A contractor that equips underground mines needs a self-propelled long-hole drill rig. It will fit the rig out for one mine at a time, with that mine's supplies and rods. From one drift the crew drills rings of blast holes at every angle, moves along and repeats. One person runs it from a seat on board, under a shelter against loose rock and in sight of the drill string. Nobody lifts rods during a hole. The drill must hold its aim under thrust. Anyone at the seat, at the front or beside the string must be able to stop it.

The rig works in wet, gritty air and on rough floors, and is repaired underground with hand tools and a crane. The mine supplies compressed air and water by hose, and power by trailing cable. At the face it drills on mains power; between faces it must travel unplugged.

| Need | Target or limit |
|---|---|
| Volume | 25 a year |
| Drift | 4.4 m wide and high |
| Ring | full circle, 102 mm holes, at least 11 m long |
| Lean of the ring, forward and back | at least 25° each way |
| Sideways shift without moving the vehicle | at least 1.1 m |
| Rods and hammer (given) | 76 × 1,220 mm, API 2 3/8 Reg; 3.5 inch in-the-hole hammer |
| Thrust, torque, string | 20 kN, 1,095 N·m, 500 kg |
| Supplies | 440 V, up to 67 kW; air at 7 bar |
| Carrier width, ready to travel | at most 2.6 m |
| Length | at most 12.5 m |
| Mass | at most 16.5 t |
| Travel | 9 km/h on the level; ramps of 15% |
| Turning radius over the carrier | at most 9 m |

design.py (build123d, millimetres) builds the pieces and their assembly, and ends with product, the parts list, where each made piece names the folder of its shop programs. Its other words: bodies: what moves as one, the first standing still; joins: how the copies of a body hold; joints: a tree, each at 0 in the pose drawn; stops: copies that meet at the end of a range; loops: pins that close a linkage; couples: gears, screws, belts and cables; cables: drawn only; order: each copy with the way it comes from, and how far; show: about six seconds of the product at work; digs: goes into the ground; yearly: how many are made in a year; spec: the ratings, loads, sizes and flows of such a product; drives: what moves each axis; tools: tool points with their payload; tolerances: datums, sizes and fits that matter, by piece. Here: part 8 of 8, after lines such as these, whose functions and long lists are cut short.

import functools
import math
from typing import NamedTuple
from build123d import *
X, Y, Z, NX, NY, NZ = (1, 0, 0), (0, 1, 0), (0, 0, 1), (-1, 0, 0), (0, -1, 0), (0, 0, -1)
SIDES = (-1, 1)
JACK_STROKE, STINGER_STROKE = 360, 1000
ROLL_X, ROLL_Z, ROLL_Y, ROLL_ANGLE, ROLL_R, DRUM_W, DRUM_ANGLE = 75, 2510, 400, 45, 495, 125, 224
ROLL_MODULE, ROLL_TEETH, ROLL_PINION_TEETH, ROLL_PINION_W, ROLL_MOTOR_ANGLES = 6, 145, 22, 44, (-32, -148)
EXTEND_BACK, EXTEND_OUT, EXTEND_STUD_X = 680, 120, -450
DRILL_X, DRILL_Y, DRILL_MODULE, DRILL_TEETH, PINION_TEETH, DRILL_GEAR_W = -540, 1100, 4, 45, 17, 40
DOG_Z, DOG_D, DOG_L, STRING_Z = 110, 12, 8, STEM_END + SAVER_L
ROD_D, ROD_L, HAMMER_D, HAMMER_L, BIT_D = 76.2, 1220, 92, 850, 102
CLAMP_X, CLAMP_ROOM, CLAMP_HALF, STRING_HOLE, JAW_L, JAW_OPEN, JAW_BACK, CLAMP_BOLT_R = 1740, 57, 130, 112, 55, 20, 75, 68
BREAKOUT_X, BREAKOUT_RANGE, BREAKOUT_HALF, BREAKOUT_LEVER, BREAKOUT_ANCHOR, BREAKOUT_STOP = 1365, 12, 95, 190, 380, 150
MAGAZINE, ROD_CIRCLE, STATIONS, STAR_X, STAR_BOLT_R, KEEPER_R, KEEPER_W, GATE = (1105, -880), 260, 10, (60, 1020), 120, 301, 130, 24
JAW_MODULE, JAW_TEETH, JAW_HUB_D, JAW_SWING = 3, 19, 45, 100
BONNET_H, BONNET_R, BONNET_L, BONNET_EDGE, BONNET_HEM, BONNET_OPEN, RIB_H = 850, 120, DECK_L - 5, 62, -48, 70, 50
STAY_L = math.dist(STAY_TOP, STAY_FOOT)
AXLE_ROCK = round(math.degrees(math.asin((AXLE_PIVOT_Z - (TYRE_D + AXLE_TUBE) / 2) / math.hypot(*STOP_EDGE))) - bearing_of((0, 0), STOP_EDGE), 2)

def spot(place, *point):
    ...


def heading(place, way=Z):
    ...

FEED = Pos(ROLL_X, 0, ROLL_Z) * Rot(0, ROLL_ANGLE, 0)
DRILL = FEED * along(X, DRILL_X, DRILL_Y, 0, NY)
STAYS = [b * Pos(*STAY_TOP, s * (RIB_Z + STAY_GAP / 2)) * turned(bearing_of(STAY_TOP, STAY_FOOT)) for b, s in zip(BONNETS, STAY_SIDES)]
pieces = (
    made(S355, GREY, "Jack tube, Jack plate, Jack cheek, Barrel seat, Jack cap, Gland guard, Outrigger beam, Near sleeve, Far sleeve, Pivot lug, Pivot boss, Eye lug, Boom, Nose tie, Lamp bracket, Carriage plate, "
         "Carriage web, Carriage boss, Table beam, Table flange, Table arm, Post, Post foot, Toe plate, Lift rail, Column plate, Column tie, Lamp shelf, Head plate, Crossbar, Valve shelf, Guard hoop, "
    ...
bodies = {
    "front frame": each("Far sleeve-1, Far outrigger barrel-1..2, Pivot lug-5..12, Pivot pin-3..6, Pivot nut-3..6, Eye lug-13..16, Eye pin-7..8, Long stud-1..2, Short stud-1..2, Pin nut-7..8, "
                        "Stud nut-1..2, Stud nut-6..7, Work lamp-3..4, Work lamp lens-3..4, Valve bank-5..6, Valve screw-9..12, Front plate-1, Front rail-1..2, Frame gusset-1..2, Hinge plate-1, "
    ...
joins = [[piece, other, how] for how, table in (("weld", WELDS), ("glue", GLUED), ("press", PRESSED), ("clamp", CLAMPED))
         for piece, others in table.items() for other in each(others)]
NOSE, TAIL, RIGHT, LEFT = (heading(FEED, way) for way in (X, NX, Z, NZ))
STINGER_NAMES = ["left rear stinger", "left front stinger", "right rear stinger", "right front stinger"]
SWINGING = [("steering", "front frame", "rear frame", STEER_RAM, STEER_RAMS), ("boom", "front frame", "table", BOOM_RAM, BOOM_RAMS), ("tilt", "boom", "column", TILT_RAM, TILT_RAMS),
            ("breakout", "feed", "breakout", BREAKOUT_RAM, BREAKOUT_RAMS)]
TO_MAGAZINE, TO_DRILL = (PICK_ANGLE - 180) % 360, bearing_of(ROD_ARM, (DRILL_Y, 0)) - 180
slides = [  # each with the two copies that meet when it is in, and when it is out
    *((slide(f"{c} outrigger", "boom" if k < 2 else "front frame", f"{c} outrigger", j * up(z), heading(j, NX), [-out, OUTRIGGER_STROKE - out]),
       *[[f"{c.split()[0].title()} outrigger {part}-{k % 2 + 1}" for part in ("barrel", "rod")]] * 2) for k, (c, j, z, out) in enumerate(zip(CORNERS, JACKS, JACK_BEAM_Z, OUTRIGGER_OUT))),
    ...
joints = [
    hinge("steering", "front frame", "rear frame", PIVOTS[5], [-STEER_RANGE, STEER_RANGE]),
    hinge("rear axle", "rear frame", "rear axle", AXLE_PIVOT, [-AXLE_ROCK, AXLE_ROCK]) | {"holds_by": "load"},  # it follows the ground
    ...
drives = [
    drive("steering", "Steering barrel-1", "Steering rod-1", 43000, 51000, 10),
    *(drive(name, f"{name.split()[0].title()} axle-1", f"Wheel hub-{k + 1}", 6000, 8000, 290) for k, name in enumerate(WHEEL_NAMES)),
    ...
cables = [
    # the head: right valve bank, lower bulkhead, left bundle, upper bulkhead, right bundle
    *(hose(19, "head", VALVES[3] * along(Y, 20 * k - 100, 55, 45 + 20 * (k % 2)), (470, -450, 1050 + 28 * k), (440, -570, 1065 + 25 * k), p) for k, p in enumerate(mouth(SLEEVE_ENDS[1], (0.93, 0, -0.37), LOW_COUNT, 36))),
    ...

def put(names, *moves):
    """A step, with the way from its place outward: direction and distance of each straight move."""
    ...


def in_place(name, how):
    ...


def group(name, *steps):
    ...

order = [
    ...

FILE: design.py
    group("breakout stand",
          put("Breakout stand-1"), put("Trunnion boss-1", NOSE, 60), put("Long stud-5", TAIL, 160)),
    group("feed frame",
          put("Feed boom-1"), put("Feed tie-1", NY, 80), put("Feed tie-2", NY, 80), put("Feed tie-3", NY, 80), put("Feed tie-4", NY, 80), put("Feed tie-5", NY, 80),
          put("Stud tie-1", NY, 80), put("Feed boom-2", NOSE, 3150), put("Near rail-1", NOSE, 2840), put("Near rail-2", NOSE, 2840), put("Far rail-1", NOSE, 3160),
          put("Far rail-2", NOSE, 3160), put("Tail lug-1", NY, 80), put("Tail plate-1", TAIL, 20), put("Tail lug-2", Y, 50), put("Nose plate-1", NOSE, 30), put("Short stud-5", NY, 20),
          put("Short arm-1", RIGHT, 20), put("Short arm-2", RIGHT, 30), put("Short arm-3", RIGHT, 30), put("Short arm-4", RIGHT, 30), put("Box arm-1", LEFT, 30),
          put("Middle arm-1", LEFT, 30), put("Long arm-1", LEFT, 30), put("Long arm-2", LEFT, 30), put("Clamp pad-1", NY, 20), put("Clamp pad-2", NY, 20), put("Clamp pad-3", NY, 20),
          put("Clamp pad-4", NY, 20), put("Clamp pad-5", NY, 20), put("Clamp pad-6", NY, 20), put("Shell pad-1", NY, 40), put("Shell pad-2", NY, 40), put("Thrust block-1", NOSE, 1260),
          put("Thrust block-2", NOSE, 970), put("Thrust block-3", NOSE, 1260), put("Thrust block-4", NOSE, 970), put("Stinger strut-1", NY, 110), put("Stinger strut-2", NY, 110),
          put("Port plate-1", NY, 20), put("Valve plate-1", NY, 20), put("Valve rib-1", LEFT, 560), put("Fin base-1", RIGHT, 30), put("Front fin-1", NY, 60), put("Rear fin-1", Y, 50),
          put("Drive end-1", NOSE, 1420), put("Rod keeper-1", NOSE, 30), put("Rod stop-1", NOSE, 70), put("Clamp wall-1", RIGHT, 460), put("Clamp wall-2", RIGHT, 460),
          put("Jaw guide-1", LEFT, 150), put("Jaw guide-2", Y, 80), put("Jaw guide-3", RIGHT, 150), put("Jaw guide-4", Y, 80), put("Clamp side-1", LEFT, 110),
          put("Clamp side-2", RIGHT, 110), put("@breakout stand", Y, 430)),
    group("spindle with gear",
          put("Spindle-1"), put("Spindle key-1", NY, 40), put("Spindle gear-1", TAIL, 120), put("Bearing cone-1", TAIL, 70), put("Bearing cone-2", NOSE, 160)),
    group("cover with cup",
          put("Gear cover-1"), put("Bearing shim-1", NOSE, 50), put("Bearing cup-1", NOSE, 50)),
    group("drill head",
          put("Gear housing-1"), put("Bearing cup-2", TAIL, 100), put("Cradle-1", NY, 20), put("Cradle bolt-5..12", NY, 70), put("Housing dowel-1..2", NY, 60),
          put("@spindle with gear", TAIL, 230), put("@cover with cup", TAIL, 320), put("Gear cover screw-1..6", TAIL, 90),
          put("Gear cover pin-1..2", TAIL, 90), put("Grease nipple-7", RIGHT, 30), put("Lip seal-1", TAIL, 40), put("Lip seal-2", NOSE, 150), put("Air elbow-1", Y, 40),
          put("Bundle clamp-1", Y, 40)),
    group("shoe 9",
          put("Shoe-9"), put("Liner-9", RIGHT, 60)),
    group("shoe 10",
          put("Shoe-10"), put("Liner-10", RIGHT, 60)),
    group("shoe 11",
          put("Shoe-11"), put("Liner-11", LEFT, 60)),
    group("shoe 12",
          put("Shoe-12"), put("Liner-12", LEFT, 60)),
    group("cradle",
          put("@drill head"), put("@shoe 9", NY, 20), put("Shoe screw-17..18", NY, 110), put("@shoe 10", NY, 20), put("Shoe screw-19..20", NY, 110), put("@shoe 11", NY, 20),
          put("Shoe screw-21..22", NY, 110), put("@shoe 12", NY, 20), put("Shoe screw-23..24", NY, 110)),
    group("drill motor",
          put("Drill motor-1, Drill motor shaft-1"), put("Drill pinion-1", NOSE, 70)),
    group("magazine weldment",
          put("Spool-1"), put("Star hub-1", NOSE, 1210), put("Star hub-2", NOSE, 280)),
    group("magazine",
          put("@magazine weldment"), put("Spool bush-1", NOSE, 70), put("Star wheel-1", TAIL, 210), put("Star wheel-2", NOSE, 270), put("Star sleeve-1", TAIL, 40),
          put("Star bolt-1", TAIL, 60), put("Star sleeve-2", TAIL, 40), put("Star bolt-2", TAIL, 60), put("Star sleeve-3", TAIL, 40), put("Star bolt-3", TAIL, 60),
          put("Star sleeve-4", NOSE, 40), put("Star bolt-4", NOSE, 60), put("Star sleeve-5", NOSE, 40), put("Star bolt-5", NOSE, 60), put("Star sleeve-6", NOSE, 40),
          put("Star bolt-6", NOSE, 60)),
    group("rod arm weldment",
          put("Spool-2"), put("Gripper arm-1", NOSE, 1050), put("Gripper arm-2", NOSE, 450)),
    group("rod arm",
          put("@rod arm weldment"), put("Spool bush-2", NOSE, 70), put("Gripper jaw-1..2", RIGHT, 80), put("Driving jaw shaft-1", NOSE, 710), put("Jaw gear-1", TAIL, 90),
          put("Jaw pin-1..3", RIGHT, 80), put("Jaw drive pin-1", RIGHT, 50), put("Gripper jaw-3..4", LEFT, 80), put("Idle jaw shaft-1", NOSE, 710), put("Jaw gear-2", TAIL, 90),
          put("Jaw pin-4..6", LEFT, 80), put("Gripper actuator-1, Gripper actuator hub-1", NOSE, 60), put("Gripper actuator screw-1..2", NOSE, 150)),
    group("magazine end",
          put("Journal end-1"), put("Rod keeper-2", TAIL, 30)),
    group("left rear stinger barrel",
          put("Stinger tube-1"), put("Stinger neck-1", TAIL, 30), put("Stinger base-1", NOSE, 30)),
    group("left rear stinger rod",
          put("Stinger rod-1"), put("Piston-5", NOSE, 30), put("Piston washer-5", NOSE, 60), put("Rod end screw-5", NOSE, 100), in_place("Piston seal-5", "opened")),
    group("left rear stinger gland",
          put("Guide bush-5"), in_place("Rod seal-5", "opened"), in_place("Bush seal-5", "opened")),
    group("left rear stinger cap",
          put("Stinger cap-1"), put("Rod wiper-5", NOSE, 100)),
    group("left rear stinger",
          put("@left rear stinger barrel"), put("@left rear stinger rod", TAIL, 1130), put("@left rear stinger gland", TAIL, 190), put("@left rear stinger cap", TAIL, 200),
          put("Port elbow-5", LEFT, 40), put("Lock valve-5", LEFT, 40), put("Stinger tip-1", TAIL, 30), put("Rod end screw-9", TAIL, 100)),
    group("left front stinger barrel",
          put("Stinger tube-2"), put("Stinger neck-2", NOSE, 30), put("Stinger base-2", TAIL, 30)),
    group("left front stinger rod",
          put("Stinger rod-2"), put("Piston-6", TAIL, 30), put("Piston washer-6", TAIL, 60), put("Rod end screw-6", TAIL, 100), in_place("Piston seal-6", "opened")),
    group("left front stinger gland",
          put("Guide bush-6"), in_place("Rod seal-6", "opened"), in_place("Bush seal-6", "opened")),
    group("left front stinger cap",
          put("Stinger cap-2"), put("Rod wiper-6", TAIL, 100)),
    group("left front stinger",
          put("@left front stinger barrel"), put("@left front stinger rod", NOSE, 1130), put("@left front stinger gland", NOSE, 190), put("@left front stinger cap", NOSE, 200),
          put("Port elbow-6", LEFT, 40), put("Lock valve-6", LEFT, 40), put("Stinger tip-2", NOSE, 30), put("Rod end screw-10", NOSE, 100)),
    group("right rear stinger barrel",
          put("Stinger tube-3"), put("Stinger neck-3", TAIL, 30), put("Stinger base-3", NOSE, 30)),
    group("right rear stinger rod",
          put("Stinger rod-3"), put("Piston-7", NOSE, 30), put("Piston washer-7", NOSE, 60), put("Rod end screw-7", NOSE, 100), in_place("Piston seal-7", "opened")),
    group("right rear stinger gland",
          put("Guide bush-7"), in_place("Rod seal-7", "opened"), in_place("Bush seal-7", "opened")),
    group("right rear stinger cap",
          put("Stinger cap-3"), put("Rod wiper-7", NOSE, 100)),
    group("right rear stinger",
          put("@right rear stinger barrel"), put("@right rear stinger rod", TAIL, 1130), put("@right rear stinger gland", TAIL, 190), put("@right rear stinger cap", TAIL, 200),
          put("Port elbow-7", LEFT, 40), put("Lock valve-7", LEFT, 40), put("Stinger tip-3", TAIL, 30), put("Rod end screw-11", TAIL, 100)),
    group("right front stinger barrel",
          put("Stinger tube-4"), put("Stinger neck-4", NOSE, 30), put("Stinger base-4", TAIL, 30)),
    group("right front stinger rod",
          put("Stinger rod-4"), put("Piston-8", TAIL, 30), put("Piston washer-8", TAIL, 60), put("Rod end screw-8", TAIL, 100), in_place("Piston seal-8", "opened")),
    group("right front stinger gland",
          put("Guide bush-8"), in_place("Rod seal-8", "opened"), in_place("Bush seal-8", "opened")),
    group("right front stinger cap",
          put("Stinger cap-4"), put("Rod wiper-8", TAIL, 100)),
    group("right front stinger",
          put("@right front stinger barrel"), put("@right front stinger rod", NOSE, 1130), put("@right front stinger gland", NOSE, 190), put("@right front stinger cap", NOSE, 200),
          put("Port elbow-8", LEFT, 40), put("Lock valve-8", LEFT, 40), put("Stinger tip-4", NOSE, 30), put("Rod end screw-12", NOSE, 100)),
    group("holder weldment",
          put("Holder truss-1"), put("Holder hub-1", NY, 20), put("Holder web-1", Y, 30), put("Pin boss-1", Y, 70), put("Gear shield-1", NY, 40)),
    group("holder",
          put("@holder weldment"), put("Ring gear-1", NY, 30), put("Gear dowel-1..2", NY, 60), put("Slew inner ring-1, Slew outer ring-1", NY, 20),
          put("Slew outer screw-1..12", NY, 160), put("Encoder magnet-1", NY, 150)),
    group("shoe 5",
          put("Shoe-5"), put("Liner-5", RIGHT, 60)),
    group("shoe 6",
          put("Shoe-6"), put("Liner-6", RIGHT, 60)),
    group("shoe 7",
          put("Shoe-7"), put("Liner-7", LEFT, 60)),
    group("shoe 8",
          put("Shoe-8"), put("Liner-8", LEFT, 60)),
    group("breakout weldment",
          put("Breakout lever-1"), put("Trunnion-1", NOSE, 220), put("Short stud-6", TAIL, 180), put("Jaw guide-5", TAIL, 110), put("Jaw guide-6", TAIL, 110),
          put("Jaw guide-7", TAIL, 110), put("Jaw guide-8", TAIL, 110), put("Breakout face-1", TAIL, 220), put("Clamp side-3", LEFT, 120), put("Clamp side-4", RIGHT, 120)),
    group("feed unit",
          put("@feed frame"), put("Clamp barrel-1, Clamp rod-1", LEFT, 150), put("Clamp barrel screw-1..4", LEFT, 240), put("Clamp jaw-1", RIGHT, 66.4, NOSE, 490),
          put("Clamp jaw screw-1", RIGHT, 300), put("Clamp barrel-2, Clamp rod-2", RIGHT, 150), put("Clamp barrel screw-5..8", RIGHT, 240), put("Clamp jaw-2", LEFT, 66.4, NOSE, 490),
          put("Clamp jaw screw-2", LEFT, 80, NOSE, 460), put("@magazine", NOSE, 150), put("@rod arm", Y, 660), put("Magazine motor-1, Magazine motor shaft-1", TAIL, 130),
          put("Drive screw-1..4", TAIL, 300), put("Spool pin-1", (-0.46407, 0.7545, -0.46407), 80, NZ, 150, (-0.46407, 0.7545, -0.46407), 20),
          put("Rod arm actuator-1, Rod arm actuator shaft-1", TAIL, 130), put("Drive screw-5..8", TAIL, 260), put("Spool pin-2", Y, 100), put("Drill rod-1..10", NOSE, 1120),
          put("@magazine end", NOSE, 130, Y, 710), put("Journal end bolt-1", TAIL, 200, LEFT, 20), put("Journal end bolt-2", TAIL, 200, LEFT, 20),
          put("Journal end bolt-3", TAIL, 200, LEFT, 20), put("Journal-1", NOSE, 90), put("Journal bolt-1..2", NOSE, 60), put("Journal-2", NOSE, 90), put("Journal bolt-3..4", NOSE, 60),
          put("Trunnion bush-1", TAIL, 80), put("Grease nipple-12", Y, 20), put("@breakout weldment", TAIL, 120), put("Clamp barrel-3, Clamp rod-3", LEFT, 60, NZ, 50),
          put("Clamp barrel screw-9..12", LEFT, 200, NZ, 610), put("Clamp jaw-3", RIGHT, 66.4, TAIL, 880), put("Clamp jaw screw-3", RIGHT, 510),
          put("Clamp barrel-4, Clamp rod-4", RIGHT, 80), put("Clamp barrel screw-13..16", RIGHT, 200), put("Clamp jaw-4", LEFT, 66.4, TAIL, 880),
          put("Clamp jaw screw-4", LEFT, 80, TAIL, 230), put("Trunnion nut-1", NOSE, 30, Y, 370), put("Breakout barrel-1, Breakout rod-1", TAIL, 80), put("Stud nut-5", TAIL, 30),
          put("Stud nut-11", TAIL, 30), put("Stop box-2, Stop button-2", NOSE, 30), put("@left rear stinger", TAIL, 950), put("@left front stinger", NOSE, 950),
          put("@right rear stinger", TAIL, 950), put("@right front stinger", NOSE, 950), put("Stinger clamp-1", NY, 130), put("Clamp screw-17..18", NY, 140),
          put("Stinger clamp-2", NY, 130), put("Clamp screw-19..20", NY, 140), put("Stinger clamp-3", NY, 130), put("Clamp screw-21..22", NY, 140), put("Stinger clamp-4", NY, 130),
          put("Clamp screw-23..24", NY, 140), put("Stinger clamp-5", NY, 130), put("Clamp screw-25..26", NY, 140), put("Stinger clamp-6", NY, 130), put("Clamp screw-27..28", NY, 140),
          put("Stinger shell-1", NY, 130), put("Clamp screw-29..34", NY, 140), put("Stinger shell-2", NY, 130), put("Clamp screw-35..40", NY, 140), put("Accumulator-1", TAIL, 40),
          put("Manifold-1", NY, 30), put("Manifold screw-1..2", NY, 70), put("Manifold-2", NY, 30), put("Manifold screw-3..4", NY, 70), put("Driver box-1", TAIL, 270),
          put("Box washer-1", TAIL, 60), put("Driver box screw-1", TAIL, 80), put("Box washer-2", TAIL, 60), put("Driver box screw-2", TAIL, 80), put("Board spacer-1..4", TAIL, 70),
          put("Driver board-1", TAIL, 60), put("Board screw-1..4", TAIL, 60), put("Cable gland-1..2", LEFT, 30), put("Lid gasket-1", TAIL, 220), put("Driver lid-1", TAIL, 220),
          put("Lid screw-1..4", TAIL, 230), put("Extension barrel-1, Extension rod-1", NY, 100), put("Stud nut-10", NY, 40), put("@holder", NY, 70), put("@shoe 5", TAIL, 450, NY, 50),
          put("Shoe screw-9..10", Y, 310), put("@shoe 6", NOSE, 1452, LEFT, 40), put("Shoe screw-11..12", Y, 200), put("@shoe 7", TAIL, 450, NY, 50), put("Shoe screw-13..14", Y, 310),
          put("@shoe 8", NOSE, 1452, RIGHT, 40), put("Shoe screw-15..16", Y, 200), put("Holder pin-1", NY, 160), put("Pull ring-1", NY, 30), put("Pin nut-14", Y, 200, RIGHT, 20),
          put("Feed barrel-1, Feed rod-1", NOSE, 103, Y, 170), put("@cradle", TAIL, 860, Y, 100), put("Tail pin-1", NY, 200), put("Pin nut-13", Y, 40), put("Cradle bolt-1..4", Y, 60),
          put("@drill motor", TAIL, 110), put("Drill motor screw-1..2", TAIL, 260), put("Swivel body-1, Swivel stem-1", TAIL, 50), put("Drill motor screw-3", TAIL, 170),
          put("Shock sub-1, Shock sub stem-1", NOSE, 100, X, 70), put("Dog screw-1", RIGHT, 50), put("Dog screw-2", LEFT, 50), put("Saver sub-1", NOSE, 2260),
          put("Guide sleeve-1", NOSE, 460), put("Guide screw-1..4", NOSE, 350), put("Starter rod-1", NOSE, 2140), put("Hammer-1", NOSE, 920)),
    group("valve case 1",
          put("Case wrap-1"), put("Case end-1", NY, 20), put("Case end-2", Y, 20)),
    group("valve case 2",
          put("Case wrap-2"), put("Case end-3", NY, 20), put("Case end-4", Y, 20)),
    group("cover weldment",
          put("Cover wrap-1"), put("Cover front-1", NY, 20)),
    group("valve cover",
          put("@cover weldment"), put("Cover reflector-1..2", NY, 30)),
    put("@front frame"), put("Front axle-1, Wheel hub-1..2", NZ, 480), put("Axle bolt-1..4", NZ, 340), put("Rim-1, Tyre-1", NX, 270), put("Wheel bolt-1..8", NX, 250),
    put("Rim-2, Tyre-2", X, 270), put("Wheel bolt-9..16", X, 250), put("Console-1", Y, 300, X, 1460), put("Unit bolt-25", Z, 80, RIGHT, 1120), put("Unit bolt-26", Z, 80, RIGHT, 1120),
    put("Unit bolt-27", Z, 80, TAIL, 1120), put("Unit bolt-28", Z, 80, TAIL, 1120), put("Unit nut-25..28", NZ, 110), put("Seat-1", TAIL, 200, Y, 1210),
    put("Unit bolt-29", Z, 80, X, 430), put("Unit bolt-30", Z, 80, X, 430), put("Unit bolt-31", Z, 80, X, 130), put("Unit bolt-32", Z, 80, X, 130), put("Unit nut-29..32", NZ, 110),
    put("Valve bank-5", Z, 20), put("Valve screw-9..10", Z, 200), put("Valve bank-6", Z, 20), put("Valve screw-11..12", Z, 200), put("Earth lug-1", Y, 20), put("Earth bolt-1", Y, 40),
    put("Work lamp-3, Work lamp lens-3", NZ, 30, NY, 60), put("Work lamp-4, Work lamp lens-4", NZ, 30, NY, 60), put("Lamp nut-3..4", Z, 40), put("@rear half", Y, 210),
    put("Pivot pin-5", NZ, 280), put("Pivot nut-5", Z, 40, NX, 20), put("Pivot pin-6", Z, 280), put("Pivot nut-6", NZ, 40, X, 20), put("Steering barrel-1, Steering rod-1", NZ, 110),
    put("Steering barrel-2, Steering rod-2", NZ, 110), put("Stud nut-1..4", NZ, 50), put("@far left outrigger", NX, 500), put("@far right outrigger", X, 500),
    put("Far outrigger barrel-1, Far outrigger rod-1", NY, 260), put("Stud nut-6, Stud nut-8", NY, 200), put("Far outrigger barrel-2, Far outrigger rod-2", NY, 260),
    put("Stud nut-7, Stud nut-9", NY, 200), put("@boom and table", Z, 820), put("Pivot pin-3", NX, 280), put("Pivot nut-3", X, 40, NZ, 20), put("Pivot pin-4", X, 280),
    put("Pivot nut-4", NX, 40, Z, 20), put("Boom barrel-1, Boom rod-1", (0.0, 0.07503, -0.99718), 180), put("Eye pin-7", NX, 130, NZ, 180), put("Pin nut-7", X, 40, NZ, 170),
    put("Eye pin-9", NX, 950), put("Pin nut-9", X, 40, NZ, 20), put("Boom barrel-2, Boom rod-2", (0.0, 0.07503, -0.99718), 180), put("Eye pin-8", X, 130, NZ, 180),
    put("Pin nut-8", NX, 40, NZ, 170), put("Eye pin-10", X, 950), put("Pin nut-10", NX, 40, NZ, 20), put("Tilt barrel-1, Tilt rod-1", Z, 130), put("Eye pin-11", NX, 120),
    put("Pin nut-11", X, 20, Z, 20), put("Tilt barrel-2, Tilt rod-2", Z, 130), put("Eye pin-12", X, 120), put("Pin nut-12", NX, 20, Z, 20), put("@column", Z, 600),
    put("Pivot pin-1", NX, 280), put("Pivot nut-1", X, 40, NZ, 20), put("Pivot pin-2", X, 280), put("Pivot nut-2", NX, 40, NZ, 20), put("Eye pin-5", NX, 130, Z, 20),
    put("Pin nut-5", X, 40, Z, 20), put("Eye pin-6", X, 130), put("Pin nut-6", NX, 40, Z, 20), put("Nose cover-1", NY, 490), put("Nose cover bolt-1..2", Z, 40),
    put("Lift barrel-1, Lift rod-1", Z, 130), put("Eye shim-1", NZ, 120), put("Eye pin-1", NX, 130), put("Pin nut-1", X, 40, NZ, 20), put("@cylinder guard 1", Z, 1910),
    put("Cylinder guard bolt-1..4", NY, 170), put("Guard reflector-1", NY, 20), put("Lift barrel-2, Lift rod-2", Z, 130), put("Eye shim-2", NZ, 120), put("Eye pin-2", X, 130),
    put("Pin nut-2", NX, 40, Z, 20), put("@cylinder guard 2", Z, 1910), put("Cylinder guard bolt-5..8", NY, 170), put("Guard reflector-2", NY, 30), put("@head", Z, 1420),
    put("Eye shim-3..4", NY, 160), put("Eye pin-3", X, 130, NY, 200), put("Pin nut-3", NX, 40, NZ, 1390), put("Eye pin-4", NX, 130, NY, 200), put("Pin nut-4", X, 40, NZ, 1390),
    put("@feed unit", Y, 130, X, 20), put("Slew inner screw-1", NY, 590), put("Slew inner screw-2", NY, 200, NOSE, 1070), put("Slew inner screw-3", NY, 200, NOSE, 1180),
    put("Slew inner screw-4", NY, 200, LEFT, 1180), put("Slew inner screw-5..7", NY, 590), put("Slew inner screw-8", NY, 80, Z, 40, NY, 530),
    put("Slew inner screw-9", NY, 300, LEFT, 860), put("Slew inner screw-10", NY, 300, NOSE, 860), put("Slew inner screw-11", NY, 80, Z, 40, NY, 530),

    put("Slew inner screw-12", NY, 590), put("Roll motor-1, Roll motor shaft-1", NY, 200, NOSE, 1120), put("Roll motor screw-1..6", NY, 550), put("Roll motor screw-7", NY, 40, NZ, 160),
    put("Roll motor screw-8", NY, 40, NZ, 110), put("Roll motor screw-9..12", NY, 580), put("Roll motor-2, Roll motor shaft-2", NY, 154, NX, 470),
    put("Roll motor screw-13", NY, 450, Z, 20), put("Roll motor screw-14..20", NY, 580), put("Roll motor screw-21", NY, 40, NZ, 70), put("Roll motor screw-22", NY, 40, NZ, 50),
    put("Roll motor screw-23", NY, 40, LEFT, 550), put("Roll motor screw-24", NY, 80, LEFT, 600), put("@valve case 1", NX, 190), put("Cover bolt-5..8", NX, 250),
    put("@valve case 2", X, 190), put("Cover bolt-9..12", X, 250), put("@valve cover", NY, 440), put("Cover bolt-1..2", NX, 40), put("Cover bolt-3..4", X, 40),
]

product = {
    "name": "Underground long-hole drill rig",
    "yearly": 25,
    "pieces": pieces,
    "bodies": bodies,
    "joins": joins,
    "joints": joints,
    "stops": [
        *({"joint": joint["name"], "at": at, "between": pair} for joint, *pairs in slides for at, pair in zip(joint["range"], pairs)),
        *({"joint": "rear axle", "at": s * AXLE_ROCK, "between": ["Rear axle-1", f"Axle stop-{k}"]} for k, s in enumerate(SIDES, 1)),
        *({"joint": f"bonnet {k}", "at": at, "between": pair} for k, deck_name in enumerate(["Pump deck-1"] * 2 + ["Engine deck-1"] * 2, 1)
          for at, pair in ((0, [f"Bonnet-{k}", deck_name]), (BONNET_OPEN, [f"Gas spring tube-{k}", f"Gas spring rod-{k}"]))),
    ],
    "loops": [
        *({"between": [f"{name} rod {k}", pushes], "at": spot(r, 0, 0, ram.length), "axis": heading(r, X)} for name, _, pushes, ram, rams in SWINGING for k, r in enumerate(rams, 1)),
        *({"between": [f"gas spring rod {k}", "rear frame"], "at": spot(s, STAY_L, 0, 0), "axis": heading(s)} for k, s in enumerate(STAYS, 1)),
    ],
    "couples": [
        *({"follows": f"roll pinion {k}", "drive": "feed roll", "ratio": -ROLL_TEETH / ROLL_PINION_TEETH, "between": [f"Roll motor shaft-{k}", "Ring gear-1"]} for k in (1, 2)),
        {"follows": "drill pinion", "drive": "spindle", "ratio": -DRILL_TEETH / PINION_TEETH, "between": ["Drill pinion-1", "Spindle gear-1"]},
        {"follows": "idle jaws", "drive": "gripper", "ratio": -1, "between": ["Jaw gear-2", "Jaw gear-1"]},
    ],
    "tolerances": {"together": [["Cradle", "Gear housing"]]},  # bolted with the spindle's bore true to the shoes' seats, then reamed and dowelled
    "drives": drives,
    "tools": [{"on": "Hammer-1", "at": spot(DRILL, 0, 0, STRING_Z + ROD_L + HAMMER_L), "payload_kg": 500}],  # the string
    "digs": ["Hammer-1", "Starter rod-1"],
    "cables": cables,
    "order": order,
    "show": [
        {"move": {"near left jack": -80, "near right jack": -80, "boom lift": 3, "side slide": 300, "head lift": 255, "tilt": 10}, "seconds": 1},
        {"move": {"near left jack": 0, "near right jack": 0, "boom lift": 0, "side slide": 0, "tilt": 0, "feed roll": ROLL_ANGLE, "magazine": 180 / STATIONS, "gripper": -JAW_SWING}, "seconds": 1},
        {"move": {"feed extension": EXTEND_OUT} | {name: STINGER_STROKE for name in STINGER_NAMES}, "seconds": 0.6},
        {"move": {"drill feed": 694, "spindle": 720}, "seconds": 1, "steady": True},
        {"move": {"drill feed": 0, "feed extension": 0} | {name: 0 for name in STINGER_NAMES}, "seconds": 0.5},
        {"move": {"feed roll": -100}, "seconds": 1},
        {"move": {"drill feed": ROD_L, "spindle": 2160}, "seconds": 1.3, "steady": True},
        {"move": {f"clamp jaw {k}": JAW_OPEN for k in range(1, 5)} | {"rod arm": round(TO_MAGAZINE, 1)}, "seconds": 0.3},
        {"move": {"breakout": BREAKOUT_RANGE}, "seconds": 0.3},
    ],
    "spec": {
        "grams": 13000000,
        "volts": 440,
        "watts": 67000,
        "loads": [{"on": "Spindle-1", "newtons": 20000, "way": heading(FEED, NX)}, {"joint": "spindle", "newton_metres": 1095}, {"in": "Jack tube-1", "bar": 210}],
        "flows": [{"of": "air", "bar": 7, "in": spot(DRILL, 0, -55, -120), "out": spot(DRILL, 0, 0, STRING_Z + ROD_L + HAMMER_L - 15), "bore": 15}],
    },
}
